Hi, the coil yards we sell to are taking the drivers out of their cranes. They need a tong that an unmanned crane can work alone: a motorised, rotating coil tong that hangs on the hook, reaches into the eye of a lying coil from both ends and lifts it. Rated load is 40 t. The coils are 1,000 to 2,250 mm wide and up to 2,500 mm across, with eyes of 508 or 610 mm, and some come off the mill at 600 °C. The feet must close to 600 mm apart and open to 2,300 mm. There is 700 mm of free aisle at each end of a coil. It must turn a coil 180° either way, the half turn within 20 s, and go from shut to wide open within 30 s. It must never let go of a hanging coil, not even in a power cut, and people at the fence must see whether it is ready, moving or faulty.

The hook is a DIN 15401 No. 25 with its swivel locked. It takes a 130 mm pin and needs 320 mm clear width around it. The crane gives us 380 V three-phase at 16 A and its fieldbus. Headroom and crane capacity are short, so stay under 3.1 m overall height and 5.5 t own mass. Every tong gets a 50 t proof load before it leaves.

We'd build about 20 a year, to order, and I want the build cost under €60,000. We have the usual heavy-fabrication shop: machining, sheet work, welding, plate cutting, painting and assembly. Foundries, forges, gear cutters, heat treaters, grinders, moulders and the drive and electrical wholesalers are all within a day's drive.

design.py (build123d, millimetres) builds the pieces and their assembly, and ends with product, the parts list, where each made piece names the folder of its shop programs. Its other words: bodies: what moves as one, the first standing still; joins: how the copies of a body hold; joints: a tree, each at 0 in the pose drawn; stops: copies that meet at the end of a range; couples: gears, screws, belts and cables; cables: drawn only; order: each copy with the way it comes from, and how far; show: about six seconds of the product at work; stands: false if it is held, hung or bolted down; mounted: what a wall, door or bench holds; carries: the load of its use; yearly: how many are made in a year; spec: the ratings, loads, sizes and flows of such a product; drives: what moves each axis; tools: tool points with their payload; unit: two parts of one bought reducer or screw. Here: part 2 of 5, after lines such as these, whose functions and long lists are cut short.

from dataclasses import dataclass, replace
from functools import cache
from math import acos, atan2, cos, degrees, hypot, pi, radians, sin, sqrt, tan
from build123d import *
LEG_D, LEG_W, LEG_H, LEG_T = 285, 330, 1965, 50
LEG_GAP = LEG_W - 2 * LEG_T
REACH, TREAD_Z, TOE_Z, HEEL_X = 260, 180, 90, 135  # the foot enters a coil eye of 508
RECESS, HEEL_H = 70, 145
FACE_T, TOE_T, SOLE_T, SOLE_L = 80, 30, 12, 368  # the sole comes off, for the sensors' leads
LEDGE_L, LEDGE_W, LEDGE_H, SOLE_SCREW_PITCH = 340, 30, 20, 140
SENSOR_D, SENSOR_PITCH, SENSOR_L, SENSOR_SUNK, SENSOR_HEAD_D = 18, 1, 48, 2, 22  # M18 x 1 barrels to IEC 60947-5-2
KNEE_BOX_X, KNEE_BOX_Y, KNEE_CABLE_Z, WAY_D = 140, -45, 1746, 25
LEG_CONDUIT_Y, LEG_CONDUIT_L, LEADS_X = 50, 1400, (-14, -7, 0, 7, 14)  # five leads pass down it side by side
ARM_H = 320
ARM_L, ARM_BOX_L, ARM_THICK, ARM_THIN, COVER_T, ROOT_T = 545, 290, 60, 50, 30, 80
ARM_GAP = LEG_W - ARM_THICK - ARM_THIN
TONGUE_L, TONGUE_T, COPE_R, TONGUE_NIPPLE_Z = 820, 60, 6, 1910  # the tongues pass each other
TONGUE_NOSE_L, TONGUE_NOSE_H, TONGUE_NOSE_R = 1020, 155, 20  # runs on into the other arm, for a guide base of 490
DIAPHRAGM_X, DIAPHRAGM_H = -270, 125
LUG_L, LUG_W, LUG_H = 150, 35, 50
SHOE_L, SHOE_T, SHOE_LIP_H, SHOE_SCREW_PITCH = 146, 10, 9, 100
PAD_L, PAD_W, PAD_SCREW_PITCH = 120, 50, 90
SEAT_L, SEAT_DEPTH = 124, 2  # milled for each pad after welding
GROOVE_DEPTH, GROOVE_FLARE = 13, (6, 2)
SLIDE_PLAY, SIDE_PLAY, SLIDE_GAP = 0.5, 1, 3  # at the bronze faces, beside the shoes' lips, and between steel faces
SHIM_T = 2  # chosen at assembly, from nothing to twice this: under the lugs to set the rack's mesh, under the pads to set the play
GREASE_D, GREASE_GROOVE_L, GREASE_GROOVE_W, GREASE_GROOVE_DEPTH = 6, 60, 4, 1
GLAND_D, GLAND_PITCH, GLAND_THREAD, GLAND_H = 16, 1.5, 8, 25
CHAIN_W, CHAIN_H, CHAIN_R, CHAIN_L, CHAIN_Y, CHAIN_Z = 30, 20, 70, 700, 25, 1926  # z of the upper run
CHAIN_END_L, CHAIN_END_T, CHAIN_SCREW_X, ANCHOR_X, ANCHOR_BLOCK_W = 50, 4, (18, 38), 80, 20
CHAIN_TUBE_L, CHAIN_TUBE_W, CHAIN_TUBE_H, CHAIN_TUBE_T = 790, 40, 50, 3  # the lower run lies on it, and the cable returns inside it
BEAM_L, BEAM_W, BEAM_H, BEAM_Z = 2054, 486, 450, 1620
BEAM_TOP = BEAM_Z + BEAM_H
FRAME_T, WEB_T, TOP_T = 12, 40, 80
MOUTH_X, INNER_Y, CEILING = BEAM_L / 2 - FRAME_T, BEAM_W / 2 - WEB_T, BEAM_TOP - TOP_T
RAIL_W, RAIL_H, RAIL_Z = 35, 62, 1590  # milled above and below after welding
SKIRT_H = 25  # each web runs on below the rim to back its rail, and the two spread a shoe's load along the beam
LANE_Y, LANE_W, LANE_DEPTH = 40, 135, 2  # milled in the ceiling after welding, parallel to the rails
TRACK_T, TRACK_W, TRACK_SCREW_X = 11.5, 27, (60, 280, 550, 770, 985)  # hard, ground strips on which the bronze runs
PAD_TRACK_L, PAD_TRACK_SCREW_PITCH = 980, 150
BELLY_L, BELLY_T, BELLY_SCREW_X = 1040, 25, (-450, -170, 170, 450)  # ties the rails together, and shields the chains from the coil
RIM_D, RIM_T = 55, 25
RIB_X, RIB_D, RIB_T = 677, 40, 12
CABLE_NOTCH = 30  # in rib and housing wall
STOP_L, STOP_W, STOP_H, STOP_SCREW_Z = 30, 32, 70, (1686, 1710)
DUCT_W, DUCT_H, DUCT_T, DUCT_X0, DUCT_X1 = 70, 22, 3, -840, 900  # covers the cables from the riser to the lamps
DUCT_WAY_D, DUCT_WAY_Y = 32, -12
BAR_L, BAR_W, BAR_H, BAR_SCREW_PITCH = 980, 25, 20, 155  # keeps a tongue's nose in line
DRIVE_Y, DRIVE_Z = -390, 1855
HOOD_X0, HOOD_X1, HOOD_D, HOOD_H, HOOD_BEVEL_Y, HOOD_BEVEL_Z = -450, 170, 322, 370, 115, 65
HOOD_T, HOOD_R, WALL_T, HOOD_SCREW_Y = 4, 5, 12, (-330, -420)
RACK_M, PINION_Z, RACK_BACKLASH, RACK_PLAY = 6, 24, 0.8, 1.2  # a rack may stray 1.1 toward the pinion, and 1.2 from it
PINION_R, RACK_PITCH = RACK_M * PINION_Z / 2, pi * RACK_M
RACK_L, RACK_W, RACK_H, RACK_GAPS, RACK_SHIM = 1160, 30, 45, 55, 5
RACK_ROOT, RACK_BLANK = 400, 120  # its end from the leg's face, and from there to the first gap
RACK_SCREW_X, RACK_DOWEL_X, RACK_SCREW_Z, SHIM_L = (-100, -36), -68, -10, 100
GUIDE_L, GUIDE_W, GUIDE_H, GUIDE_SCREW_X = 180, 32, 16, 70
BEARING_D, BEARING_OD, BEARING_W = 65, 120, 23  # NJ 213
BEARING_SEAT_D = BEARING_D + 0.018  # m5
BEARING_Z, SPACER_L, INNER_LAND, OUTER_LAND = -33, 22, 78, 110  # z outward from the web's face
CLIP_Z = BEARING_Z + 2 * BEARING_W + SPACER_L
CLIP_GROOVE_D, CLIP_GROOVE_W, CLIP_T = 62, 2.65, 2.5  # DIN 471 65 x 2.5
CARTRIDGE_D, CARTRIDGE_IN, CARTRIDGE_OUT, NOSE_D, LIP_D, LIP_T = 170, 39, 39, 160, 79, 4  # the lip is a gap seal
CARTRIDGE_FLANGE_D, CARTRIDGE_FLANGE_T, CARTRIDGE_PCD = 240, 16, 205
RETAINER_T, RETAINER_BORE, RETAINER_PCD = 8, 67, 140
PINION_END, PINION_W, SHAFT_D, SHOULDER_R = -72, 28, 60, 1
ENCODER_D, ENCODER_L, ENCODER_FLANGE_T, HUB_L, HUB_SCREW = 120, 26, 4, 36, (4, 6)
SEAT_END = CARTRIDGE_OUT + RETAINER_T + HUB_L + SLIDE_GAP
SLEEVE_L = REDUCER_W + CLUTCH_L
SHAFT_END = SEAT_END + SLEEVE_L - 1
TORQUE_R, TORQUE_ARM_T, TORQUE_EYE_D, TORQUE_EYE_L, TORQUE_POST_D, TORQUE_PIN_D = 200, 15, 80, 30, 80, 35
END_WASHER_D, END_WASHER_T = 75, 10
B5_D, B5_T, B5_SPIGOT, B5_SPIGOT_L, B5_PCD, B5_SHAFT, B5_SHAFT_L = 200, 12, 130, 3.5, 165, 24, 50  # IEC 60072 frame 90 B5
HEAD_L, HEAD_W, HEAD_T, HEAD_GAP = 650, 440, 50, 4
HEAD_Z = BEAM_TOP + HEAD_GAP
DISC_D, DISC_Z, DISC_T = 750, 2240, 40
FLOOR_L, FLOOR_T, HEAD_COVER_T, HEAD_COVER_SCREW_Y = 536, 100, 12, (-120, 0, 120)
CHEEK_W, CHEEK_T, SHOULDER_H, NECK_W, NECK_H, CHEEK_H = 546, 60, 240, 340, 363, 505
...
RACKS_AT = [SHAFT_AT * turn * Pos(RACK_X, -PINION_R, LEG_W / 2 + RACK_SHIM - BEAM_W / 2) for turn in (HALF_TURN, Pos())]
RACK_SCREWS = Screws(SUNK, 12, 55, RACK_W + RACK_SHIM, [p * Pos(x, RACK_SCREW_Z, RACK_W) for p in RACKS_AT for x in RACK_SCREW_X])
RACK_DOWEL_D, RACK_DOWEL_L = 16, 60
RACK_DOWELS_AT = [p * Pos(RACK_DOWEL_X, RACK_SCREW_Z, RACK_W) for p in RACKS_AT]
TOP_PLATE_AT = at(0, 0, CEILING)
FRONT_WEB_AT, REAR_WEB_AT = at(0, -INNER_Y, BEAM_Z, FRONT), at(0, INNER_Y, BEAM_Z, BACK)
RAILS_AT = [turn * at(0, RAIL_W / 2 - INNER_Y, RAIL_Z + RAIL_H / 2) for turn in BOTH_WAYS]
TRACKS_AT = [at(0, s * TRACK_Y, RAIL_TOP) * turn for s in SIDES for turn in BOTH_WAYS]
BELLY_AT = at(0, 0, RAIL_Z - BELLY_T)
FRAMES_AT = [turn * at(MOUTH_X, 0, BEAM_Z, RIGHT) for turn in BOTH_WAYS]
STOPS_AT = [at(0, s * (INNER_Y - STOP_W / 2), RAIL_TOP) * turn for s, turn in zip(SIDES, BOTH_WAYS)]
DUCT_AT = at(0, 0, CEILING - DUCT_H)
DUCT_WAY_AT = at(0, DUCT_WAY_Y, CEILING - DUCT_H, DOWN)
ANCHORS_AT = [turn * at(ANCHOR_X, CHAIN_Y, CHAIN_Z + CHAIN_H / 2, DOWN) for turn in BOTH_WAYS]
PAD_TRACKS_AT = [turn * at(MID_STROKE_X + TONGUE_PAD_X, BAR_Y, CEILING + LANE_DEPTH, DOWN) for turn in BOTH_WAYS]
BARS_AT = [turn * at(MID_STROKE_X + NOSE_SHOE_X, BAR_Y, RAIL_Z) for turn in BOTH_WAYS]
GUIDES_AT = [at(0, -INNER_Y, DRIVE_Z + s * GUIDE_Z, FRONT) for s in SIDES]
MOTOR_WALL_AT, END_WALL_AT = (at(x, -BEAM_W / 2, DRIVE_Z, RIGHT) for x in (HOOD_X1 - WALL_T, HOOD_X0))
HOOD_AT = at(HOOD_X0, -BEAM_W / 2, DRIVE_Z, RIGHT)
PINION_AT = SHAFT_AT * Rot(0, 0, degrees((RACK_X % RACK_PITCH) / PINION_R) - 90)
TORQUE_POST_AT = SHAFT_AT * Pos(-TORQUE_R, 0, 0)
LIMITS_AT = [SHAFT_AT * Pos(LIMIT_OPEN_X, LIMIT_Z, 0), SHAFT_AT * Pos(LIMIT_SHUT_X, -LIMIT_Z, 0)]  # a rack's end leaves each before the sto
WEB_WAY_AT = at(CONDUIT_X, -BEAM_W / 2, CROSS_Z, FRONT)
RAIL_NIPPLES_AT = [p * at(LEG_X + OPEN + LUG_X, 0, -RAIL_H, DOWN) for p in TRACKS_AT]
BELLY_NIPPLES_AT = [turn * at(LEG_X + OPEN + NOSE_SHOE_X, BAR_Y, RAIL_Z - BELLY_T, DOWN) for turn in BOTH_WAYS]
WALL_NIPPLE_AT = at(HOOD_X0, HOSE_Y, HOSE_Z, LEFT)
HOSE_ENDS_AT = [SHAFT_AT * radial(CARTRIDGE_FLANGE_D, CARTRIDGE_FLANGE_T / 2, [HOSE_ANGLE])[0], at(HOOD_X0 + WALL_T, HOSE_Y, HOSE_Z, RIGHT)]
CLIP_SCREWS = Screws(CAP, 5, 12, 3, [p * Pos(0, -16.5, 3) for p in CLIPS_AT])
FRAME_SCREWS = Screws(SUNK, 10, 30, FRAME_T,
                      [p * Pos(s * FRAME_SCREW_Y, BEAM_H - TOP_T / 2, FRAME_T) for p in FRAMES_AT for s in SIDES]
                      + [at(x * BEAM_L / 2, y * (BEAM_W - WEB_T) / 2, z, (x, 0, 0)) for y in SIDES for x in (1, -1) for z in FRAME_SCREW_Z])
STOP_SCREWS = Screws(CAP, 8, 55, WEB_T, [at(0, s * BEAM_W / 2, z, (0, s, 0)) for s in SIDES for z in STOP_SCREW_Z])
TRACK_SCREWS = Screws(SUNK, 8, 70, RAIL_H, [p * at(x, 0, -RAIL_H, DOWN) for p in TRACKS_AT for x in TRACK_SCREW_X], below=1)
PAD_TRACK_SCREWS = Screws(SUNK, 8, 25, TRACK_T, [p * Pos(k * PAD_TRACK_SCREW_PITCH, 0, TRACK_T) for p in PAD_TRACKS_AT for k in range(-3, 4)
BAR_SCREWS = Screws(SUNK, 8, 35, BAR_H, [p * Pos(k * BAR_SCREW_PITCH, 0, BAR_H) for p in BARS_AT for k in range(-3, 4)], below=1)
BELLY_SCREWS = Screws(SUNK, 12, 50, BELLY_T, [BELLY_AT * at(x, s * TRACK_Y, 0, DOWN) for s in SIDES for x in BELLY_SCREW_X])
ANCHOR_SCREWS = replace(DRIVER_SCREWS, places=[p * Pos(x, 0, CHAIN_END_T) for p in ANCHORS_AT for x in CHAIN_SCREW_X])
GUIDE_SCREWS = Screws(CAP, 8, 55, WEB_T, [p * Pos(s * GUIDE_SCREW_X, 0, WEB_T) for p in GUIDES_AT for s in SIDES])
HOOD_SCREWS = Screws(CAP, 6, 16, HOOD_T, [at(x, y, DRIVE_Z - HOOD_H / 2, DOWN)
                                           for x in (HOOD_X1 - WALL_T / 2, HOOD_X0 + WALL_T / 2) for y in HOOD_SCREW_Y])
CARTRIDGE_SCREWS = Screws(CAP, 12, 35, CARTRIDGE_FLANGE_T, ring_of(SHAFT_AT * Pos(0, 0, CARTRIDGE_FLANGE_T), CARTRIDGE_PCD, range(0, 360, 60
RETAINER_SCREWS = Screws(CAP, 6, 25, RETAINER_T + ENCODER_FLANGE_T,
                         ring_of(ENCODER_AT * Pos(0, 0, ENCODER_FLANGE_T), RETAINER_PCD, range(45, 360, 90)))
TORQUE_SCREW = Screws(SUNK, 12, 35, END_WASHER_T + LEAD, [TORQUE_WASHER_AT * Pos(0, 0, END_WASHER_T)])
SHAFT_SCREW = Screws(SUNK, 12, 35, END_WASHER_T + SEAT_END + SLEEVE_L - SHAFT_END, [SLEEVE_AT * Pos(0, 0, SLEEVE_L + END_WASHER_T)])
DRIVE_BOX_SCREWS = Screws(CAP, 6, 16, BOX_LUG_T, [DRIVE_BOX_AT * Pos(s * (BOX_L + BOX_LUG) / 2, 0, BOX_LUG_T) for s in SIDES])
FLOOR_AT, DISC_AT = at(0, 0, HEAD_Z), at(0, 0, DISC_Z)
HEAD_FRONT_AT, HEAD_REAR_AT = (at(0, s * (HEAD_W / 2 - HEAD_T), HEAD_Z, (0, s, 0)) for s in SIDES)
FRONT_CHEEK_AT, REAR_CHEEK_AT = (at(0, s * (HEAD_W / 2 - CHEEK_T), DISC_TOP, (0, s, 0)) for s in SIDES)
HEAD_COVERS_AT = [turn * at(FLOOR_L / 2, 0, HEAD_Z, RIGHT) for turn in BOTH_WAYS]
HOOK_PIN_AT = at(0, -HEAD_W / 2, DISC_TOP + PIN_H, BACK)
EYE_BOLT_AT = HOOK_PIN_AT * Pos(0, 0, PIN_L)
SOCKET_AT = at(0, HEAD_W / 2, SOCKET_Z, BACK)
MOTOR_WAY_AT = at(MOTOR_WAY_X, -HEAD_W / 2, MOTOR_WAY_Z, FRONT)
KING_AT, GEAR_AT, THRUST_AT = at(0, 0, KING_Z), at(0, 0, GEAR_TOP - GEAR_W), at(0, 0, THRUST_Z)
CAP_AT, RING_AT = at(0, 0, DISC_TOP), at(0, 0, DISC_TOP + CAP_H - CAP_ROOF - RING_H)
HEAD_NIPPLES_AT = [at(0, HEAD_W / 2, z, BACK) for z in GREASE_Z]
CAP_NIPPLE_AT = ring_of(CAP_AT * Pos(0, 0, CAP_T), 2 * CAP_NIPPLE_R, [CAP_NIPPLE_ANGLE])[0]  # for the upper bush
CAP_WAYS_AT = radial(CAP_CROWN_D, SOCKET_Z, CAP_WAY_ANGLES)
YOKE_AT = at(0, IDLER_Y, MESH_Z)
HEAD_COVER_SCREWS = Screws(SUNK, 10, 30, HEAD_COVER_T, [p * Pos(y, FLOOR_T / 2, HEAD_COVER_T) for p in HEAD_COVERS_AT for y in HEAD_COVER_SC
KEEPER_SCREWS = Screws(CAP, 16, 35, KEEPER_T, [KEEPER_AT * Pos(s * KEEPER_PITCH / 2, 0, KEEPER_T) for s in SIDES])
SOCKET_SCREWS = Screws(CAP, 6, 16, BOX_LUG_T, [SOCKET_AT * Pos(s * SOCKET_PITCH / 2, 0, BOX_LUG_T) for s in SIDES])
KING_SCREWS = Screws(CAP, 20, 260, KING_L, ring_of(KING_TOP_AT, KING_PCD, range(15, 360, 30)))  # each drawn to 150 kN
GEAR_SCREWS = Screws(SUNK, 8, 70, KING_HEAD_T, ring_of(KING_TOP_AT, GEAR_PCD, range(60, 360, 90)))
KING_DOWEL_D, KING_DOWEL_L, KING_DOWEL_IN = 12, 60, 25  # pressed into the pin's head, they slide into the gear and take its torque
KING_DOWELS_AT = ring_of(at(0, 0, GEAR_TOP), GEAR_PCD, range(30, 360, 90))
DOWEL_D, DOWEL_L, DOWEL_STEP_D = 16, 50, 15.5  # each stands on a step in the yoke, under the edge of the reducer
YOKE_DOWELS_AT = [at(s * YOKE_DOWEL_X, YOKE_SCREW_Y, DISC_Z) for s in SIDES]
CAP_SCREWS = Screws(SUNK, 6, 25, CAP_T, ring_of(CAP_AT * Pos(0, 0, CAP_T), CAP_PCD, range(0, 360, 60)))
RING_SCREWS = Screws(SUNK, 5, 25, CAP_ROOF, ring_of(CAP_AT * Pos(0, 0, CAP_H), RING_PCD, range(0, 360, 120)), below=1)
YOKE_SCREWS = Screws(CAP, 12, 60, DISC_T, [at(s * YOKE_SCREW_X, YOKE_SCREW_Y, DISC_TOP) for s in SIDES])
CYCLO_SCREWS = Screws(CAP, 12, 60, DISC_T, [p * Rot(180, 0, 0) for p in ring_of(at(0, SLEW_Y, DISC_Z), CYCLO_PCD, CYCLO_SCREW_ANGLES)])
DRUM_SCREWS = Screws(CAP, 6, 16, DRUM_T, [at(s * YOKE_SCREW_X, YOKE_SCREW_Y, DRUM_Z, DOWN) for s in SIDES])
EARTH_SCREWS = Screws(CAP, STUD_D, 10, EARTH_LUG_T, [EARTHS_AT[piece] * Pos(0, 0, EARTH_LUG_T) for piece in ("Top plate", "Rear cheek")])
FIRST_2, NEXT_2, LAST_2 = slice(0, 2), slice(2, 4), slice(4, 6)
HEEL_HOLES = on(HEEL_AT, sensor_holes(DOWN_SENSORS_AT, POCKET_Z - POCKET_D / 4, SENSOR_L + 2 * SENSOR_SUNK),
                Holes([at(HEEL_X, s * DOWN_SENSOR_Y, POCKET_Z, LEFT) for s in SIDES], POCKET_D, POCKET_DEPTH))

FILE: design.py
def make_heel():
    with BuildPart() as heel:
        with BuildSketch():
            Rectangle(LEG_GAP, HEEL_H, align=STANDING)
        extrude(amount=LEG_D - HEEL_X)
        drill(HEEL_HOLES)
    return heel.part


TREAD_HOLES = on(TREAD_AT, sensor_holes([LOAD_SENSOR_AT], LEG_T))


def make_tread():
    with BuildPart() as tread:
        with BuildSketch():
            Rectangle(REACH - TOE_T + FACE_T, LEG_GAP, align=ALONG)
        extrude(amount=LEG_T)
        drill(TREAD_HOLES)
    return tread.part


TOE_HOLES = on(TOE_AT, sensor_holes([EYE_SENSOR_AT], TOE_T))


def make_toe():
    with BuildPart() as toe:
        with BuildSketch():
            Rectangle(LEG_GAP, TREAD_Z - TOE_Z, align=STANDING)
        extrude(amount=TOE_T)
        drill(TOE_HOLES)
    return toe.part


SOLE_HOLES = on(SOLE_AT, SOLE_SCREWS.clear())
LEDGE_HOLES = on(LEDGES_AT[0], SOLE_SCREWS.tapped(slice(0, 3), through=LEDGE_H))


def make_sole():
    with BuildPart() as sole:
        with BuildSketch():
            Rectangle(SOLE_L, LEG_GAP - 2 * LEAD)
        extrude(amount=SOLE_T)
        drill(SOLE_HOLES)
    return sole.part


def make_sole_ledge():
    with BuildPart() as ledge:
        Box(LEDGE_L, LEDGE_W, LEDGE_H, align=ON)
        drill(LEDGE_HOLES)
    return ledge.part


def make_leg_conduit():
    with BuildPart() as conduit:
        Cylinder(CONDUIT_D / 2, LEG_CONDUIT_L, align=ON)
        Hole(CONDUIT_D / 2 - CONDUIT_T)
    return conduit.part


# ================================================================ arms
def rack_seat(k):
    """What the arm of leg k has for its rack, in the leg's coordinates."""
    dowel = Holes([RACK_DOWELS_AT[k] * Pos(0, 0, -RACK_SCREWS.grip)], RACK_DOWEL_D - DOWEL_FIT, RACK_DOWEL_L - RACK_SCREWS.grip + 3, reamed=True)
    return on(LEGS[k], RACK_SCREWS.tapped(slice(2 * k, 2 * k + 2)), dowel)


THIN_SIDE_HOLES = on(THIN_SIDE_AT, PAD_SCREWS.tapped(FIRST_2), *rack_seat(0))
THICK_SIDE_HOLES = on(THICK_SIDE_AT, PAD_SCREWS.tapped(NEXT_2), *rack_seat(1))


def arm_outline():
    with BuildSketch() as outline:
        Rectangle(ARM_L, ARM_H, align=(Align.MAX, Align.MIN))
    return outline.sketch


def pad_seat(x, z):
    """Mills a pad's seat, from x on, into the edge at height z of the plate that is being built."""
    with Locations((x, z)):
        Box(SEAT_L, 2 * SEAT_DEPTH, ARM_THICK, align=(Align.MIN, Align.CENTER, Align.MIN), mode=Mode.SUBTRACT)


def make_thin_arm_side():
    with BuildPart() as side:
        extrude(arm_outline(), amount=ARM_THIN)
        pad_seat(-ARM_L, ARM_H)
        drill(THIN_SIDE_HOLES)
    return side.part


def make_thick_arm_side():
    with BuildPart() as side:
        extrude(arm_outline(), amount=ARM_THICK)
        pad_seat(-ARM_L, ARM_H)
        drill(THICK_SIDE_HOLES)
    return side.part


TONGUE_HOLES = on(TONGUE_AT, TONGUE_SCREWS.tapped(), NOSE_SCREWS.tapped(), nipple_holes([TONGUE_NIPPLE_AT], PAD_L / 2 + GREASE_D),
                  Holes([TONGUE_PAD_AT * UNDER_PAD], GREASE_D, LEG_H - SEAT_DEPTH - TONGUE_NIPPLE_Z))


def tongue_outline():
    with BuildSketch() as outline:
        Polygon((-ROOT_T, 0), (-ROOT_T, ARM_H - COVER_T), (-ARM_BOX_L, ARM_H - COVER_T), (-ARM_BOX_L, ARM_H), (-TONGUE_L, ARM_H),
                (-TONGUE_L, TONGUE_NOSE_H), (-TONGUE_NOSE_L, TONGUE_NOSE_H), (-TONGUE_NOSE_L, 0), align=None)
        fillet(outline.vertices().sort_by_distance((-TONGUE_L, TONGUE_NOSE_H))[0], TONGUE_NOSE_R)
        with Locations((-ARM_BOX_L, ARM_H - COVER_T)):
            Circle(COPE_R, mode=Mode.SUBTRACT)  # a cope, so that the cover seats
    return outline.sketch


def make_tongue():
    with BuildPart() as tongue:
        extrude(tongue_outline(), amount=TONGUE_T)
        pad_seat(-TONGUE_L, ARM_H)
        pad_seat(-TONGUE_NOSE_L, 0)
        drill(TONGUE_HOLES)
    return tongue.part


ROOT_HOLES = on(ROOT_AT, Holes([ARM_GLAND_AT], GLAND_D, ROOT_T, GLAND_PITCH, GLAND_THREAD + 2 * GLAND_PITCH))


def make_root_plate():
    with BuildPart() as root:
        with BuildSketch():
            Rectangle(ARM_GAP, ARM_H, align=CORNER)
        extrude(amount=ROOT_T)
        drill(ROOT_HOLES)
    return root.part


def make_diaphragm():
    with BuildPart() as diaphragm:  # the other arm's nose passes under it
        with BuildSketch():
            Rectangle(ARM_GAP - TONGUE_T, DIAPHRAGM_H, align=CORNER)
        extrude(amount=LEG_T)
    return diaphragm.part


def make_arm_cover():
    with BuildPart() as cover:
        with BuildSketch():
            Rectangle(ARM_BOX_L - ROOT_T, ARM_GAP, align=CORNER)
        extrude(amount=COVER_T)
    return cover.part


CHAIN_TUBE_HOLES = on(CHAIN_TUBE_AT, DRIVER_SCREWS.tapped(through=CHAIN_TUBE_T))


def make_chain_tube():
    with BuildPart() as tube:
        with BuildSketch(Plane.YZ):
            RectangleRounded(CHAIN_TUBE_W, CHAIN_TUBE_H, 2 * CHAIN_TUBE_T)
            RectangleRounded(CHAIN_TUBE_W - 2 * CHAIN_TUBE_T, CHAIN_TUBE_H - 2 * CHAIN_TUBE_T, CHAIN_TUBE_T, mode=Mode.SUBTRACT)
        extrude(amount=CHAIN_TUBE_L / 2, both=True)
        drill(CHAIN_TUBE_HOLES)
    return tube.part


LUG_HOLES = on(LUGS_AT[0], SHOE_SCREWS.tapped(FIRST_2))


def make_lug():
    with BuildPart() as lug:  # its underside is milled after welding
        with BuildSketch():
            Rectangle(LUG_L, LUG_H, align=STANDING)
        extrude(amount=LUG_W)
        drill(LUG_HOLES)
    return lug.part


def grease_cross(width, z):
    """Crossed grease grooves in a sliding face at height z, which end short of its edges."""
    with BuildSketch(Plane.XY.offset(z)) as cross:
        SlotOverall(GREASE_GROOVE_L, GREASE_GROOVE_W)
        SlotOverall(width - 2 * GREASE_GROOVE_W, GREASE_GROOVE_W, rotation=90)
    return cross.sketch


SHOE_HOLES = on(SHOES_AT[0], SHOE_SCREWS.clear(FIRST_2, depth=SHOE_T))
SHOE_LIP_Y, SHOE_BACK_Y = TRACK_W / 2 + SIDE_PLAY, LUG_W - TRACK_W / 2


def make_shoe():
    with BuildPart() as shoe:  # slides on its track, and its lip runs along the track's inner edge
        with BuildSketch(Plane.YZ):
            Polygon((-TRACK_W / 2, -SHOE_T), (SHOE_BACK_Y, -SHOE_T), (SHOE_BACK_Y, SHOE_LIP_H), (SHOE_LIP_Y, SHOE_LIP_H), (SHOE_LIP_Y, 0),
                    (-TRACK_W / 2, 0), align=None)
        extrude(amount=SHOE_L / 2, both=True)
        extrude(grease_cross(TRACK_W, 0), amount=-GREASE_GROOVE_DEPTH, mode=Mode.SUBTRACT)
        drill(SHOE_HOLES)
    return shoe.part


PAD_HOLES = on(PADS_AT[0], PAD_SCREWS.clear(FIRST_2, depth=PAD_T))
TONGUE_PAD_HOLES = [*on(TONGUE_PAD_AT, TONGUE_SCREWS.clear(depth=TONGUE_PAD_T)), Holes([at(0, 0, TONGUE_PAD_T)], GREASE_D, TONGUE_PAD_T)]
NOSE_SHOE_HOLES = on(NOSE_SHOE_AT, NOSE_SCREWS.clear(depth=NOSE_FLOOR_T))
GROOVE_W = BAR_W + 2 * SLIDE_PLAY
GROOVE_FLANK = [(-PAD_L / 2, GROOVE_W / 2 + GROOVE_FLARE[1]), (GROOVE_FLARE[0] - PAD_L / 2, GROOVE_W / 2),
                (PAD_L / 2 - GROOVE_FLARE[0], GROOVE_W / 2), (PAD_L / 2, GROOVE_W / 2 + GROOVE_FLARE[1])]


def make_top_pad():
    with BuildPart() as pad:  # bears the beam when the tong is parked
        Box(PAD_L, PAD_W, PAD_T, align=ON)
        chamfer(pad.edges().filter_by(Axis.Y).group_by(Axis.Z)[-1], LEAD)
        drill(PAD_HOLES)
    return pad.part


def make_tongue_pad():
    with BuildPart() as pad:  # bears up on its track, and is greased through the tongue
        Box(PAD_L, TONGUE_T, TONGUE_PAD_T, align=ON)
        chamfer(pad.edges().filter_by(Axis.Y).group_by(Axis.Z)[-1], LEAD)
        extrude(grease_cross(TONGUE_T, TONGUE_PAD_T), amount=-GREASE_GROOVE_DEPTH, mode=Mode.SUBTRACT)
        drill(TONGUE_PAD_HOLES)
    return pad.part


def make_nose_shoe():
    with BuildPart() as shoe:  # straddles the guide bar, and rests on it when the tong is parked
        Box(PAD_L, TONGUE_T, NOSE_FLOOR_T + GROOVE_DEPTH, align=ON)
        with BuildSketch(Plane.XY.offset(NOSE_FLOOR_T)):
            Polygon(*[(-x, y) for x, y in GROOVE_FLANK], *[(x, -y) for x, y in GROOVE_FLANK], align=None)
        extrude(amount=GROOVE_DEPTH, mode=Mode.SUBTRACT)
        drill(NOSE_SHOE_HOLES)
    return shoe.part


def shim(length, width, pitch, screws, holes=2):
    with BuildPart() as plate:
        with BuildSketch():
            Rectangle(length, width)
            with GridLocations(pitch / (holes - 1), 0, holes, 1):
                Circle(CLEARANCE[screws.d] / 2, mode=Mode.SUBTRACT)
        extrude(amount=SHIM_T)
    return plate.part


def make_shoe_shim():
    return shim(SHOE_L, TRACK_W, SHOE_SCREW_PITCH, SHOE_SCREWS)


def make_pad_shim():
    return shim(PAD_L, PAD_W, PAD_SCREW_PITCH, PAD_SCREWS)


def make_tongue_shim():
    return shim(PAD_L, TONGUE_T, PAD_SCREW_PITCH, TONGUE_SCREWS, holes=3)  # the middle one passes the grease


RACK_HOLES = on(RACKS_AT[0], RACK_SCREWS.clear(FIRST_2, depth=RACK_W), Holes(RACK_DOWELS_AT[:1], RACK_DOWEL_D, RACK_W, reamed=True))


def make_rack():
    half, slope = RACK_PITCH / 4 + RACK_BACKLASH / 2, tan(radians(20))
    top, root = half + RACK_M * slope, half - 1.25 * RACK_M * slope
    with BuildPart() as rack:
        with BuildSketch() as outline:
            with Locations((-RACK_BLANK, RACK_M - RACK_H)):
                Rectangle(RACK_L, RACK_H, align=CORNER)
            with Locations(*[(k * RACK_PITCH, 0) for k in range(RACK_GAPS)]):
                Polygon((-top, RACK_M), (-root, -1.25 * RACK_M), (root, -1.25 * RACK_M), (top, RACK_M), align=None, mode=Mode.SUBTRACT)
            fillet(outline.vertices().group_by(Axis.Y)[1], HOB_CORNER * RACK_M)
        extrude(amount=RACK_W)
        drill(RACK_HOLES)
    return rack.part


def make_rack_shim():
    with BuildPart() as shim:
        with BuildSketch():
            with Locations((-RACK_BLANK, RACK_M - RACK_H)):
                Rectangle(SHIM_L, RACK_H, align=CORNER)
            with Locations(*[(x, RACK_SCREW_Z) for x in RACK_SCREW_X]):
                Circle(CLEARANCE[RACK_SCREWS.d] / 2, mode=Mode.SUBTRACT)
            with Locations((RACK_DOWEL_X, RACK_SCREW_Z)):
                Circle(CLEARANCE[RACK_DOWEL_D] / 2, mode=Mode.SUBTRACT)
        extrude(amount=RACK_SHIM)
    return shim.part


# ================================================================ beam
TOP_PLATE_HOLES = on(TOP_PLATE_AT, FRAME_SCREWS.tapped(slice(0, 4)), KING_SCREWS.tapped(), PAD_TRACK_SCREWS.tapped(),
                     Holes([at(CONDUIT_X, 0, CEILING, DOWN)], RISER_D, TOP_T, sink=CONDUIT_D),  # bevelled where the cables bend round it
                     Holes([at(0, 0, CEILING, DOWN)], KING_BORE, TOP_T - KING_SUNK, sink=KING_BORE + 2 * KING_SUNK),
                     EARTH_SCREWS.tapped(slice(0, 1)), Holes([WEB_WAY_AT * Pos(0, 0, -WEB_T)], WAY_D, INNER_Y - 10),
                     Holes([at(LAMP_X, 0, BEAM_TOP)], LAMP_WAY_D, TOP_T))
TOP_PLATE_TOOLING = tooling_holes(TOP_T, [(s * TOOLING_X, 0) for s in SIDES])


def make_top_plate():
    with BuildPart() as plate:
        with BuildSketch():
            Rectangle(2 * MOUTH_X, 2 * INNER_Y)
        extrude(amount=TOP_T)
        with GridLocations(0, 2 * LANE_Y + LANE_W, 1, 2):
            Box(2 * MOUTH_X, LANE_W, LANE_DEPTH, align=ON, mode=Mode.SUBTRACT)
        with Locations((0, 0, TOP_T)):
            Cylinder(SPOT_D / 2, SPOT_DEPTH, align=UNDER, mode=Mode.SUBTRACT)
            Cylinder(KING_D / 2, KING_SUNK, align=UNDER, mode=Mode.SUBTRACT)  # centres the king pin's foot
        lead_in(KING_D, TOP_T - SPOT_DEPTH)
        drill(TOP_PLATE_HOLES + TOP_PLATE_TOOLING)
    return plate.part


FRONT_WEB_HOLES = on(FRONT_WEB_AT, FRAME_SCREWS.tapped(slice(4, 8)), STOP_SCREWS.clear(FIRST_2), GUIDE_SCREWS.clear(),
                     CARTRIDGE_SCREWS.tapped(), DRIVE_BOX_SCREWS.tapped(), CLIP_SCREWS.tapped(),
                     Holes(LIMITS_AT, SENSOR_D, WEB_T, SENSOR_PITCH, WEB_T), Holes([WEB_WAY_AT], WAY_D, WEB_T))
REAR_WEB_HOLES = on(REAR_WEB_AT, FRAME_SCREWS.tapped(slice(8, 12)), STOP_SCREWS.clear(NEXT_2))


def web_outline():
    with BuildSketch() as outline:
        with Locations((0, -SKIRT_H)):
            Rectangle(2 * MOUTH_X, BEAM_H + SKIRT_H, align=STANDING)
        chamfer(outline.vertices().group_by(Axis.Y)[0], SKIRT_H)
    return outline.sketch


def make_front_web():
    with BuildPart() as web:
        with BuildSketch():
            add(web_outline())
            with Locations((0, DRIVE_Z - BEAM_Z)):
                Circle(CARTRIDGE_D / 2, mode=Mode.SUBTRACT)
        extrude(amount=WEB_T)
        lead_in(CARTRIDGE_D, WEB_T, y=DRIVE_Z - BEAM_Z)
        drill(FRONT_WEB_HOLES)
    return web.part


def make_rear_web():
    with BuildPart() as web:
        extrude(web_outline(), amount=WEB_T)
        drill(REAR_WEB_HOLES)
    return web.part


RAIL_HOLES = on(RAILS_AT[0], TRACK_SCREWS.clear(slice(2 * len(TRACK_SCREW_X))), BELLY_SCREWS.tapped(slice(len(BELLY_SCREW_X))),
                nipple_holes(RAIL_NIPPLES_AT[FIRST_2], RAIL_H))


def make_rail():
    with BuildPart() as rail:
        Box(2 * MOUTH_X, RAIL_W, RAIL_H)
        drill(RAIL_HOLES)
    return rail.part


TRACK_HOLES = on(TRACKS_AT[0], TRACK_SCREWS.tapped(slice(len(TRACK_SCREW_X)), through=TRACK_T),
                 Holes([RAIL_NIPPLES_AT[0] * Pos(0, 0, -RAIL_H)], GREASE_D, TRACK_T))
PAD_TRACK_HOLES = on(PAD_TRACKS_AT[0], PAD_TRACK_SCREWS.clear(slice(7)))


def make_shoe_track():
    start = STOP_L / 2 + LEAD
    with BuildPart() as track:
        with BuildSketch():
            with Locations((start, 0)):
                Rectangle(MOUTH_X - start, TRACK_W, align=ALONG)
        extrude(amount=TRACK_T)
        drill(TRACK_HOLES)
    return track.part


def make_pad_track():
    with BuildPart() as track:
        with BuildSketch():
            Rectangle(PAD_TRACK_L, TONGUE_T)
        extrude(amount=TRACK_T)
        drill(PAD_TRACK_HOLES)
    return track.part


BAR_THREADS = replace(BAR_SCREWS.tapped(through=BELLY_T), places=[p * at(0, 0, -BAR_H - BELLY_T, DOWN) for p in BAR_SCREWS.places],
                      sink=BAR_SCREWS.d + LEAD)  # countersunk where they open below
BELLY_HOLES = on(BELLY_AT, BELLY_SCREWS.clear(), BAR_THREADS, nipple_holes(BELLY_NIPPLES_AT, BELLY_T))


def make_belly_plate():
    with BuildPart() as plate:
        with BuildSketch():
            RectangleRounded(BELLY_L, 2 * INNER_Y, CORNER_R)
        extrude(amount=BELLY_T)
        drill(BELLY_HOLES)
    return plate.part


def make_rim_strip():
    with BuildPart() as strip:
        Box(BEAM_L, RIM_D, RIM_T)
    return strip.part


def make_rim_post():
    with BuildPart() as post:
        Box(BEAM_H - 2 * RIM_T, RIM_D, RIM_T)
    return post.part


def make_rib():
    height = BEAM_H - 2 * RIM_T
    with BuildPart() as rib:
        with BuildSketch():
            Rectangle(RIB_D, height, align=(Align.MAX, Align.MIN))
            with Locations((0, height)):
                Circle(CABLE_NOTCH, mode=Mode.SUBTRACT)
        extrude(amount=RIB_T)
    return rib.part


END_FRAME_HOLES = on(FRAMES_AT[0], FRAME_SCREWS.clear(FIRST_2), FRAME_SCREWS.clear(LAST_2), FRAME_SCREWS.clear(slice(8, 10)))

def make_end_frame():
    with BuildPart() as frame:  # closes the mouth, and is the stop at full opening
        with BuildSketch():
            Rectangle(BEAM_W, BEAM_H, align=STANDING)
            Rectangle(LEG_W + 2 * SLIDE_GAP, LEG_H + SLIDE_GAP - BEAM_Z, align=STANDING, mode=Mode.SUBTRACT)
        extrude(amount=FRAME_T)
        drill(END_FRAME_HOLES)
    return frame.part


STOP_BLOCK_HOLES = on(STOPS_AT[0], STOP_SCREWS.tapped(FIRST_2))


def make_stop_block():
    with BuildPart() as block:
        Box(STOP_L, STOP_W, STOP_H, align=ON)
        drill(STOP_BLOCK_HOLES)
    return block.part


GUIDE_HOLES = on(GUIDES_AT[0], GUIDE_SCREWS.tapped(FIRST_2))


def make_rack_guide():
    with BuildPart() as guide:  # holds the rack in mesh
        Box(GUIDE_L, GUIDE_H, GUIDE_W, align=UNDER)
        drill(GUIDE_HOLES)
    return guide.part


BAR_HOLES = on(BARS_AT[0], BAR_SCREWS.clear(slice(7)), Holes([BELLY_NIPPLES_AT[0] * Pos(0, 0, -BELLY_T)], GREASE_D, BAR_H))


def make_guide_bar():
    with BuildPart() as bar:
        Box(BAR_L, BAR_W, BAR_H, align=ON)
        drill(BAR_HOLES)
    return bar.part


DUCT_HOLES = on(DUCT_AT, Holes([DUCT_WAY_AT], DUCT_WAY_D, DUCT_T))


def make_cable_duct():
    with BuildPart() as duct:
        with BuildSketch(Plane.YZ.offset(DUCT_X0)):
            Rectangle(DUCT_W, DUCT_H, align=STANDING)
            with Locations((0, DUCT_T)):
                Rectangle(DUCT_W - 2 * DUCT_T, DUCT_H, align=STANDING, mode=Mode.SUBTRACT)
        extrude(amount=DUCT_X1 - DUCT_X0)
        drill(DUCT_HOLES)
    return duct.part


ANCHOR_BLOCK_HOLES = on(ANCHORS_AT[0], ANCHOR_SCREWS.tapped(FIRST_2))


def make_anchor_block():
    with BuildPart() as block:  # under the duct, for a chain's fixed end
        Box(CHAIN_END_L, ANCHOR_BLOCK_W, CEILING - DUCT_H - CHAIN_Z - CHAIN_H / 2, align=(Align.MIN, Align.CENTER, Align.MAX))
        drill(ANCHOR_BLOCK_HOLES)
    return block.part


# ================================================================ opening drive
HOOD_CORNERS = [(0, -HOOD_H / 2), (HOOD_BEVEL_Y - HOOD_D, -HOOD_H / 2), (-HOOD_D, HOOD_BEVEL_Z - HOOD_H / 2),
                (-HOOD_D, HOOD_H / 2 - HOOD_BEVEL_Z), (HOOD_BEVEL_Y - HOOD_D, HOOD_H / 2), (0, HOOD_H / 2)]


def hood_outline(inset=0):
    """The housing seen from its end, inset from the hood's outside."""
    with BuildSketch() as outline:
        Polygon(*HOOD_CORNERS, *[(HOOD_D, z) for _, z in HOOD_CORNERS[::-5]], align=None)
        if inset:
            offset(amount=-inset, kind=Kind.INTERSECTION)
        split(bisect_by=Plane.YZ, keep=Keep.BOTTOM)
        fillet(outline.vertices().filter_by(lambda v: v.X < -1), HOOD_R + HOOD_T - inset)
    return outline.sketch


HOOD_HOLES = on(HOOD_AT, HOOD_SCREWS.clear())


def make_hood():
    with BuildPart() as hood:
        extrude(hood_outline(), amount=HOOD_X1 - HOOD_X0, dir=UP)
        extrude(hood_outline(HOOD_T), amount=HOOD_X1 - HOOD_X0, dir=UP, mode=Mode.SUBTRACT)
        drill(HOOD_HOLES)
    return hood.part


MOTOR_WALL_HOLES = on(MOTOR_WALL_AT, HOOD_SCREWS.tapped(FIRST_2))
END_WALL_HOLES = on(END_WALL_AT, HOOD_SCREWS.tapped(NEXT_2), nipple_holes([WALL_NIPPLE_AT], WALL_T))


def make_motor_wall():
    with BuildPart() as wall:
        with BuildSketch():
            add(hood_outline(HOOD_T))
            with Locations((DRIVE_Y + BEAM_W / 2, 0)):
                Circle(B5_D / 2 + SLIDE_GAP, mode=Mode.SUBTRACT)  # the motor floats with its reducer
            with Locations((0, HOOD_H / 2 - HOOD_T)):
                Circle(CABLE_NOTCH / 2, mode=Mode.SUBTRACT)
        extrude(amount=WALL_T, dir=UP)
        drill(MOTOR_WALL_HOLES)
    return wall.part


def make_end_wall():
    with BuildPart() as wall:
        extrude(hood_outline(HOOD_T), amount=WALL_T, dir=UP)
        drill(END_WALL_HOLES)
    return wall.part


TORQUE_POST_HOLES = on(TORQUE_POST_AT, TORQUE_SCREW.tapped())
TORQUE_POST_L = SEAT_END + TORQUE_EYE_L - LEAD
TORQUE_POST_SECTION = [(0, 0), (TORQUE_POST_D, 0), (TORQUE_POST_D, SEAT_END), (TORQUE_PIN_D - RUN_FIT, SEAT_END, SHOULDER_R),
                       (TORQUE_PIN_D - RUN_FIT, TORQUE_POST_L - LEAD), (TORQUE_PIN_D - 2 * LEAD, TORQUE_POST_L), (0, TORQUE_POST_L)]


def make_torque_post():
    with BuildPart() as post:  # anchors the reducer's torque arm; the slipping clutch bends its weld to 30 MPa
        revolve(section(TORQUE_POST_SECTION))
        drill(TORQUE_POST_HOLES)
    return post.part


PINION_TIP_D = RACK_M * (PINION_Z + 2)
SHAFT_KEY_Z = SEAT_END + SLEEVE_L / 2
SHAFT_SECTION = [(0, PINION_END), (PINION_TIP_D, PINION_END), (PINION_TIP_D, PINION_END + PINION_W), (INNER_LAND, PINION_END + PINION_W, 3 * SHOULDER_R),
                 (INNER_LAND, BEARING_Z), (BEARING_SEAT_D, BEARING_Z, SHOULDER_R), (BEARING_SEAT_D, CLIP_Z),
                 (BEARING_D - SLIP_FIT, CLIP_Z), (BEARING_D - SLIP_FIT, SEAT_END - LEAD / 2), (BEARING_D - LEAD, SEAT_END),
                 (SHAFT_D - SLIP_FIT, SEAT_END, SHOULDER_R), (SHAFT_D - SLIP_FIT, SHAFT_END - LEAD), (SHAFT_D - 2 * LEAD, SHAFT_END), (0, SHAFT_END)]
SHAFT_HOLES = on(PINION_AT, SHAFT_SCREW.tapped())


def make_pinion_shaft():
    with BuildPart() as shaft:
        extrude(Pos(0, 0, PINION_END) * spur(RACK_M, PINION_Z, 0), amount=PINION_W, dir=UP)
        revolve(section([(0, PINION_END), (OUTER_LAND, PINION_END), (OUTER_LAND, PINION_END + PINION_W), *SHAFT_SECTION[3:]]))
        revolve(groove(CLIP_GROOVE_D, INNER_LAND, CLIP_Z, CLIP_Z + CLIP_GROOVE_W), mode=Mode.SUBTRACT)
        extrude(key_seat(SHAFT_D, KEY_DEPTH, SHAFT_KEY_Z, SHAFT_KEY_L, KEY_W), amount=KEY_H, mode=Mode.SUBTRACT)
        drill(SHAFT_HOLES)
    return shaft.part


CARTRIDGE_SECTION = [(LIP_D, -CARTRIDGE_IN), (CARTRIDGE_D - 2 * LEAD, -CARTRIDGE_IN), (CARTRIDGE_D - RUN_FIT, LEAD - CARTRIDGE_IN),
                     (CARTRIDGE_D - RUN_FIT, 0), (CARTRIDGE_FLANGE_D, 0), (CARTRIDGE_FLANGE_D, CARTRIDGE_FLANGE_T), (NOSE_D, CARTRIDGE_FLANGE_T),
                     (NOSE_D, CARTRIDGE_OUT), (BEARING_OD + 2 * LEAD, CARTRIDGE_OUT), (BEARING_OD, CARTRIDGE_OUT - LEAD),
                     (BEARING_OD, BEARING_Z), (OUTER_LAND, BEARING_Z), (OUTER_LAND, LIP_T - CARTRIDGE_IN), (LIP_D, LIP_T - CARTRIDGE_IN)]
CARTRIDGE_HOLES = on(SHAFT_AT, CARTRIDGE_SCREWS.clear(), RETAINER_SCREWS.tapped(),
                     nipple_holes(HOSE_ENDS_AT[:1], (CARTRIDGE_FLANGE_D - BEARING_OD) / 2 + LEAD))  # opens between the bearings


def make_cartridge():
    with BuildPart() as cartridge:
        revolve(section(CARTRIDGE_SECTION))
        drill(CARTRIDGE_HOLES)
    return cartridge.part


RETAINER_AT = SHAFT_AT * Pos(0, 0, CARTRIDGE_OUT)
RETAINER_SECTION = [(OUTER_LAND, CLIP_Z - CARTRIDGE_OUT), (BEARING_OD - LEAD, CLIP_Z - CARTRIDGE_OUT),
                    (BEARING_OD - RUN_FIT, CLIP_Z - CARTRIDGE_OUT + LEAD / 2), (BEARING_OD - RUN_FIT, 0), (NOSE_D, 0), (NOSE_D, RETAINER_T),
                    (RETAINER_BORE, RETAINER_T), (RETAINER_BORE, LEAD), (OUTER_LAND, LEAD)]
RETAINER_HOLES = on(RETAINER_AT, RETAINER_SCREWS.clear(start=ENCODER_FLANGE_T))


def make_bearing_retainer():
    with BuildPart() as retainer:
        revolve(section(RETAINER_SECTION))
        drill(RETAINER_HOLES)
    return retainer.part


SPACER_SECTION = sleeve(BEARING_D + 2 * RUN_FIT, INNER_LAND, 0, SPACER_L, LEAD / 2)


def make_bearing_spacer():
    with BuildPart() as spacer:
        revolve(section(SPACER_SECTION))
    return spacer.part


END_WASHER_SECTION = [(CLEARANCE[12], 0), (END_WASHER_D, 0), (END_WASHER_D, END_WASHER_T - LEAD), (END_WASHER_D - 2 * LEAD, END_WASHER_T),
                      (2.24 * 12, END_WASHER_T), (CLEARANCE[12], END_WASHER_T - (2.24 * 12 - CLEARANCE[12]) / 2)]


def make_end_washer():
    with BuildPart() as washer:
        revolve(section(END_WASHER_SECTION))
    return washer.part


# ================================================================ head
THRUST_SEAT_D = THRUST_OD + LEAD
FLOOR_HOLES = on(FLOOR_AT, HEAD_COVER_SCREWS.tapped(),
                 *[Holes([p * Pos(0, 0, -HEAD_T)], 8, (HEAD_W - d) / 2 - HEAD_T + LEAD) for p, d in zip(HEAD_NIPPLES_AT[1:], (THRUST_SEAT_D, LOWER_BUSH_OD))])
FLOOR_TOOLING = tooling_holes(FLOOR_T, [(s * TOOLING_X, 0) for s in SIDES])


def make_head_floor():
    with BuildPart() as floor:  # its pocket holds the thrust bearing in grease
        with BuildSketch():
            Rectangle(FLOOR_L, HEAD_W - 2 * HEAD_T)
            Circle(LOWER_BUSH_OD / 2, mode=Mode.SUBTRACT)
        extrude(amount=FLOOR_T)
        with Locations((0, 0, FLOOR_T)):
            Cylinder(THRUST_SEAT_D / 2, THRUST_SUNK, align=UNDER, mode=Mode.SUBTRACT)
            Cylinder(SEAL_SEAT_D / 2, SEAL_SEAT_DEPTH, align=UNDER, mode=Mode.SUBTRACT)
        Cylinder(SPOT_D / 2, SPOT_DEPTH, align=ON, mode=Mode.SUBTRACT)
        lead_in(LOWER_BUSH_OD, SPOT_DEPTH, DOWN)
        drill(FLOOR_HOLES + FLOOR_TOOLING)
    return floor.part


def make_head_front():
    with BuildPart() as plate:
        with BuildSketch():
            Rectangle(HEAD_L, DISC_Z - HEAD_Z, align=STANDING)
            with Locations((0, DISC_Z - HEAD_Z - YOKE_H - LEAD)):
                RectangleRounded(YOKE_L + 2 * LEAD, 2 * YOKE_H, CORNER_R, align=STANDING, mode=Mode.SUBTRACT)  # for the idler
        extrude(amount=HEAD_T)
    return plate.part


HEAD_REAR_HOLES = on(HEAD_REAR_AT, nipple_holes(HEAD_NIPPLES_AT, HEAD_T))


def make_head_rear():
    with BuildPart() as plate:
        with BuildSketch():
            Rectangle(HEAD_L, DISC_Z - HEAD_Z, align=STANDING)
        extrude(amount=HEAD_T)
        drill(HEAD_REAR_HOLES)
    return plate.part


HEAD_COVER_HOLES = on(HEAD_COVERS_AT[0], HEAD_COVER_SCREWS.clear(slice(0, 3)))


def make_head_cover():
    with BuildPart() as cover:
        with BuildSketch():
            Rectangle(HEAD_W - 2 * HEAD_T - 2 * LEAD, DISC_Z - HEAD_Z - LEAD, align=STANDING)
        extrude(amount=HEAD_COVER_T)
        drill(HEAD_COVER_HOLES)
    return cover.part


NOTCH_DEPTH = (DISC_T + BUSH_GROOVE_W) / 2
DISC_HOLES = on(DISC_AT, replace(CAP_SCREWS.tapped(), depth=DISC_T), YOKE_SCREWS.clear(), CYCLO_SCREWS.clear(),
                Holes([p * Rot(180, 0, 0) for p in YOKE_DOWELS_AT], DOWEL_D - DOWEL_FIT, DISC_T, reamed=True))


def make_bail_disc():
    with BuildPart() as disc:
        with BuildSketch():
            Circle(DISC_D / 2)
            with Locations((0, SLEW_Y)):
                Circle(LOBE_D / 2)
                Circle(CYCLO_SPIGOT / 2, mode=Mode.SUBTRACT)
            Circle(UPPER_BUSH_OD / 2, mode=Mode.SUBTRACT)
        extrude(amount=DISC_T)
        with Locations((0, 0, DISC_T)):
            Cylinder(UPPER_FLANGE_D / 2 + LEAD / 2, UPPER_FLANGE_T, align=UNDER, mode=Mode.SUBTRACT)
        with BuildSketch(Plane.XY.offset(DISC_T)):
            with PolarLocations(CAP_NIPPLE_R / 2, 1, CAP_NIPPLE_ANGLE):
                SlotCenterToCenter(CAP_NIPPLE_R, NOTCH_W)  # leads grease to the bush's groove
        extrude(amount=-NOTCH_DEPTH, mode=Mode.SUBTRACT)
        lead_in(UPPER_BUSH_OD, DISC_T - UPPER_FLANGE_T)
        lead_in(CYCLO_SPIGOT, DISC_T, y=SLEW_Y)
        drill(DISC_HOLES)
    return disc.part


def cheek_outline():
    with BuildSketch() as outline:
        with BuildLine():
            Polyline((-NECK_W / 2, NECK_H), (-CHEEK_W / 2, SHOULDER_H), (-CHEEK_W / 2, 0), (CHEEK_W / 2, 0), (CHEEK_W / 2, SHOULDER_H), (NECK_W / 2, NECK_H))
            ThreePointArc((NECK_W / 2, NECK_H), (0, CHEEK_H), (-NECK_W / 2, NECK_H))
        make_face()
        with Locations((0, PIN_H)):
            Circle(PIN_D / 2, mode=Mode.SUBTRACT)
    return outline.sketch


FRONT_CHEEK_HOLES = on(FRONT_CHEEK_AT, Holes([MOTOR_WAY_AT], WAY_D, CHEEK_T))
REAR_CHEEK_HOLES = on(REAR_CHEEK_AT, KEEPER_SCREWS.tapped(), SOCKET_SCREWS.tapped(), EARTH_SCREWS.tapped(slice(1, 2)), Holes([SOCKET_AT], WAY_D, CHEEK_T))
CHEEK_TOOLING = tooling_holes(CHEEK_T, [(0, h) for h in TOOLING_H])


def make_front_cheek():
    with BuildPart() as cheek:
        extrude(cheek_outline(), amount=CHEEK_T, dir=UP)
        lead_in(PIN_D, CHEEK_T, y=PIN_H)
        drill(FRONT_CHEEK_HOLES + CHEEK_TOOLING)
    return cheek.part


def make_rear_cheek():
    with BuildPart() as cheek:
        extrude(cheek_outline(), amount=CHEEK_T, dir=UP)
        lead_in(PIN_D, CHEEK_T, y=PIN_H)
        drill(REAR_CHEEK_HOLES + CHEEK_TOOLING)
    return cheek.part


HOOK_PIN_SECTION = [(0, 0), (PIN_D - 6 * LEAD, 0), (PIN_D - PIN_PLAY, 3 * LEAD), (PIN_D - PIN_PLAY, PIN_L - 3 * LEAD), (PIN_D - 6 * LEAD, PIN_L), (0, PIN_L)]
KEEPER_SLOT_W = KEEPER_T + SLIDE_PLAY
HOOK_PIN_HOLES = on(HOOK_PIN_AT, Screws(CAP, EYE_THREAD, EYE_THREAD_L, 0, [EYE_BOLT_AT]).tapped())


def make_hook_pin():
    with BuildPart() as pin:
        revolve(section(HOOK_PIN_SECTION))
        with Locations((0, KEEPER_BITE - PIN_D / 2, HEAD_W)):
            Box(PIN_D, PIN_D, KEEPER_SLOT_W, align=(Align.CENTER, Align.MAX, Align.MIN), mode=Mode.SUBTRACT)  # DIN 15058 keeper slot
        drill(HOOK_PIN_HOLES)
    return pin.part


def make_keeper():
    with BuildPart() as keeper:
        with BuildSketch():
            RectangleRounded(KEEPER_L, KEEPER_W, 5)
            with GridLocations(KEEPER_PITCH, 0, 2, 1):
                Circle(CLEARANCE[KEEPER_SCREWS.d] / 2, mode=Mode.SUBTRACT)
        extrude(amount=KEEPER_T)
    return keeper.part


# ================================================================ slew joint
RING_FLOOR = KING_L - RING_ROOM_DEPTH
KING_SECTION = [(KING_BORE + 2 * LEAD, 0), (KING_D - 2 * LEAD, 0), (KING_D - RUN_FIT, LEAD), (KING_D - RUN_FIT, KING_SHANK, KING_FILLET),
                (KING_HEAD_D - 2 * LEAD, KING_SHANK), (KING_HEAD_D - RUN_FIT, KING_SHANK + LEAD), (KING_HEAD_D - RUN_FIT, KING_L - LEAD),
                (KING_HEAD_D - 2 * LEAD, KING_L), (RING_ROOM_D + 2 * LEAD, KING_L), (RING_ROOM_D, KING_L - LEAD), (RING_ROOM_D, RING_FLOOR, TURNED_R),
                (KING_BORE, RING_FLOOR), (KING_BORE, LEAD)]
KING_HOLES = on(KING_AT, KING_SCREWS.clear(), GEAR_SCREWS.clear(),
                Holes([p * Pos(0, 0, KING_HEAD_T) for p in KING_DOWELS_AT], KING_DOWEL_D - DOWEL_FIT, KING_HEAD_T, reamed=True),
                Holes([KING_AT * Pos(DOG_X, 0, RING_FLOOR)], DOG_D + 2 * RUN_FIT, DOG_DEPTH))


def make_king_pin():
    with BuildPart() as pin:  # shank, fillet and head are ground in one profile; the rated load puts 160 MPa in the fillet
        revolve(section(KING_SECTION))
        drill(KING_HOLES)
    return pin.part


def gear_blank(teeth, bore, z0, z1):
    d = SLEW_M * (teeth + 2)
    return [(bore + 2 * LEAD, z0), (d, z0), (d, z1), (bore + 2 * LEAD, z1), (bore, z1 - LEAD), (bore, z0 + LEAD)]


GEAR_TIP_D, GEAR_CHAMFER, GEAR_RECESS_D = SLEW_M * (GEAR_Z + 2), KING_FILLET + LEAD, THRUST_WASHER_OD + LEAD
GEAR_BORE = [(GEAR_RECESS_D, 0), (GEAR_RECESS_D, GEAR_RECESS, SHOULDER_R), (KING_D + 2 * LEAD, GEAR_RECESS), (KING_D, GEAR_RECESS + LEAD),
             (KING_D, GEAR_W - GEAR_CHAMFER), (KING_D + 2 * GEAR_CHAMFER, GEAR_W)]  # the chamfer clears the pin's fillet
GEAR_HOLES = on(GEAR_AT, GEAR_SCREWS.tapped(), Holes(KING_DOWELS_AT, KING_DOWEL_D + DOWEL_FIT, KING_DOWEL_IN + 4, reamed=True))


def gear_bore(blank):
    """What the bore and its chamfers take out of a gear blank."""
    return section([(0, blank[0][1]), blank[0], blank[5], blank[4], blank[3], (0, blank[3][1])])


def make_slew_gear():
    with BuildPart() as gear:
        extrude(spur(SLEW_M, GEAR_Z, SLEW_BACKLASH), amount=GEAR_W, dir=UP)
        revolve(section([(0, 0), *GEAR_BORE, (0, GEAR_W)]), mode=Mode.SUBTRACT)
        drill(GEAR_HOLES)
    return gear.part


IDLER_SECTION = gear_blank(IDLER_Z, IDLER_BUSH_OD, -IDLER_W / 2, IDLER_W / 2)


def make_idler():
    with BuildPart() as idler:
        extrude(spur(SLEW_M, IDLER_Z, SLEW_BACKLASH), amount=IDLER_W / 2, both=True)
        revolve(gear_bore(IDLER_SECTION), mode=Mode.SUBTRACT)
    return idler.part


SLEW_PINION_SECTION = gear_blank(SLEW_PINION_Z, SPLINE_D, -SLEW_PINION_W / 2, SLEW_PINION_W / 2)


def splines(tip_r, width):
    with BuildSketch() as star:
        with PolarLocations(0, SPLINES):
            Rectangle(tip_r, width, align=ALONG)
        fillet(star.vertices().filter_by(lambda v: hypot(v.X, v.Y) > tip_r), SPLINE_R)
    return star.sketch


def make_slew_pinion():
    with BuildPart() as pinion:
        extrude(spur(SLEW_M, SLEW_PINION_Z, SLEW_BACKLASH), amount=SLEW_PINION_W / 2, both=True)
        revolve(gear_bore(SLEW_PINION_SECTION), mode=Mode.SUBTRACT)
        extrude(splines(SPLINE_OD / 2, SPLINE_W), amount=SLEW_PINION_W / 2, both=True, mode=Mode.SUBTRACT)
    return pinion.part


BUSH_FIT = 0.09  # the bore of each bush closes by its fit when it is pressed in


def flanged_bush(bore, d, length, flange_d, flange_t):
    """The section of a bush whose flange lies under z = 0."""
    return [(bore + 2 * LEAD, -flange_t), (flange_d, -flange_t), (flange_d, 0), (d + BUSH_FIT, 0), (d + BUSH_FIT, length - LEAD),
            (d - 2 * LEAD, length), (bore + 2 * LEAD, length), (bore + BUSH_FIT, length - LEAD), (bore + BUSH_FIT, LEAD - flange_t)]


def grease_ring(bore, d, z):
    """A groove round a bush at z, as its floor, outside and ends, and the holes from there to the bore."""
    floor = d - 2 * BUSH_GROOVE_DEPTH
    return ((floor, d + LEAD, z - BUSH_GROOVE_W / 2, z + BUSH_GROOVE_W / 2),
            [Holes(radial(floor, z, range(0, 360, 60)), BUSH_HOLE_D, (floor - bore) / 2 + LEAD)])


UPPER_BUSH_AT = CAP_AT * at(0, 0, -UPPER_FLANGE_T, DOWN)
LOWER_BUSH_SECTION = flanged_bush(KING_D, LOWER_BUSH_OD, LOWER_BUSH_L, BUSH_FLANGE_D, BUSH_FLANGE_T)
UPPER_BUSH_SECTION = flanged_bush(KING_HEAD_D, UPPER_BUSH_OD, DISC_T - UPPER_FLANGE_T, UPPER_FLANGE_D, UPPER_FLANGE_T)
LOWER_GROOVE, LOWER_BUSH_HOLES = grease_ring(KING_D, LOWER_BUSH_OD, LOWER_BUSH_L / 2)
UPPER_GROOVE, UPPER_BUSH_HOLES = grease_ring(KING_HEAD_D, UPPER_BUSH_OD, DISC_T / 2 - UPPER_FLANGE_T)
IDLER_BUSH_SECTION = sleeve(IDLER_PIN_D + RUN_FIT + PRESS_FIT, IDLER_BUSH_OD + PRESS_FIT, -IDLER_BUSH_L / 2, IDLER_BUSH_L / 2)
PLUG_HOLES = [Holes([p for k, z in enumerate(PLUG_Z) for p in radial(IDLER_BUSH_OD + PRESS_FIT, z, range(30 * k, 360 + 30 * k, 60))],
                    PLUG_D, (IDLER_BUSH_OD - IDLER_PIN_D) / 2 + LEAD)]


def make_lower_bush():
    with BuildPart() as bush:  # its flange bears the head when the tong is parked
        revolve(section(LOWER_BUSH_SECTION))
        revolve(groove(*LOWER_GROOVE), mode=Mode.SUBTRACT)
        drill(LOWER_BUSH_HOLES)
    return bush.part


def make_upper_bush():
    with BuildPart() as bush:  # runs on the king pin's head
        revolve(section(UPPER_BUSH_SECTION))
        revolve(groove(*UPPER_GROOVE), mode=Mode.SUBTRACT)
        drill(UPPER_BUSH_HOLES)
    return bush.part


def make_idler_bush():
    with BuildPart() as bush:  # the graphite that fills its holes is not drawn
        revolve(section(IDLER_BUSH_SECTION))
        drill(PLUG_HOLES)
    return bush.part


CAP_BORE = CAP_CROWN_D - 2 * CAP_WALL
CAP_SECTION = [(CAP_BORE, 0), (CAP_D, 0), (CAP_D, CAP_T - LEAD), (CAP_D - 2 * LEAD, CAP_T), (CAP_CROWN_D, CAP_T, TURNED_R),
               (CAP_CROWN_D, CAP_H - CAP_WALL / 2), (CAP_CROWN_D - CAP_WALL, CAP_H), (0, CAP_H), (0, CAP_H - CAP_ROOF), (CAP_BORE, CAP_H - CAP_ROOF, TURNED_R)]
CAP_HOLES = on(CAP_AT, CAP_SCREWS.clear(), RING_SCREWS.clear(), nipple_holes([CAP_NIPPLE_AT], CAP_T), Holes(CAP_WAYS_AT, WAY_D, CAP_WALL + 2 * LEAD))


def make_head_cap():
    with BuildPart() as cap:  # a steel pot over the slip ring
        revolve(section(CAP_SECTION))
        drill(CAP_HOLES)
    return cap.part


YOKE_HOLES = on(YOKE_AT, YOKE_SCREWS.tapped(), DRUM_SCREWS.tapped())
YOKE_DOWEL_HOLES = on(YOKE_AT, Holes(YOKE_DOWELS_AT, DOWEL_D / 2, (YOKE_H - YOKE_SLOT_H) / 2), Holes(YOKE_DOWELS_AT, DOWEL_D, DOWEL_L - DISC_T, reamed=True))


def make_idler_yoke():
    with BuildPart() as yoke:
        with BuildSketch(Plane.XZ):
            Rectangle(YOKE_L, YOKE_H)
            RectangleRounded(YOKE_SLOT_L, YOKE_SLOT_H, YOKE_R, mode=Mode.SUBTRACT)
        extrude(amount=YOKE_W / 2, both=True)
        Hole(IDLER_PIN_D / 2)
        drill(YOKE_HOLES + YOKE_DOWEL_HOLES)
        with Locations(*[p * Pos(0, 0, DISC_T - DOWEL_L) for p in YOKE_DOWEL_HOLES[1].places]):
            Cone(0, DOWEL_STEP_D / 2, DOWEL_STEP_D / 2 / tan(radians(59)), align=UNDER, mode=Mode.SUBTRACT)  # the step is the drill's point
    return yoke.part


IDLER_PIN_FIT = 0.04
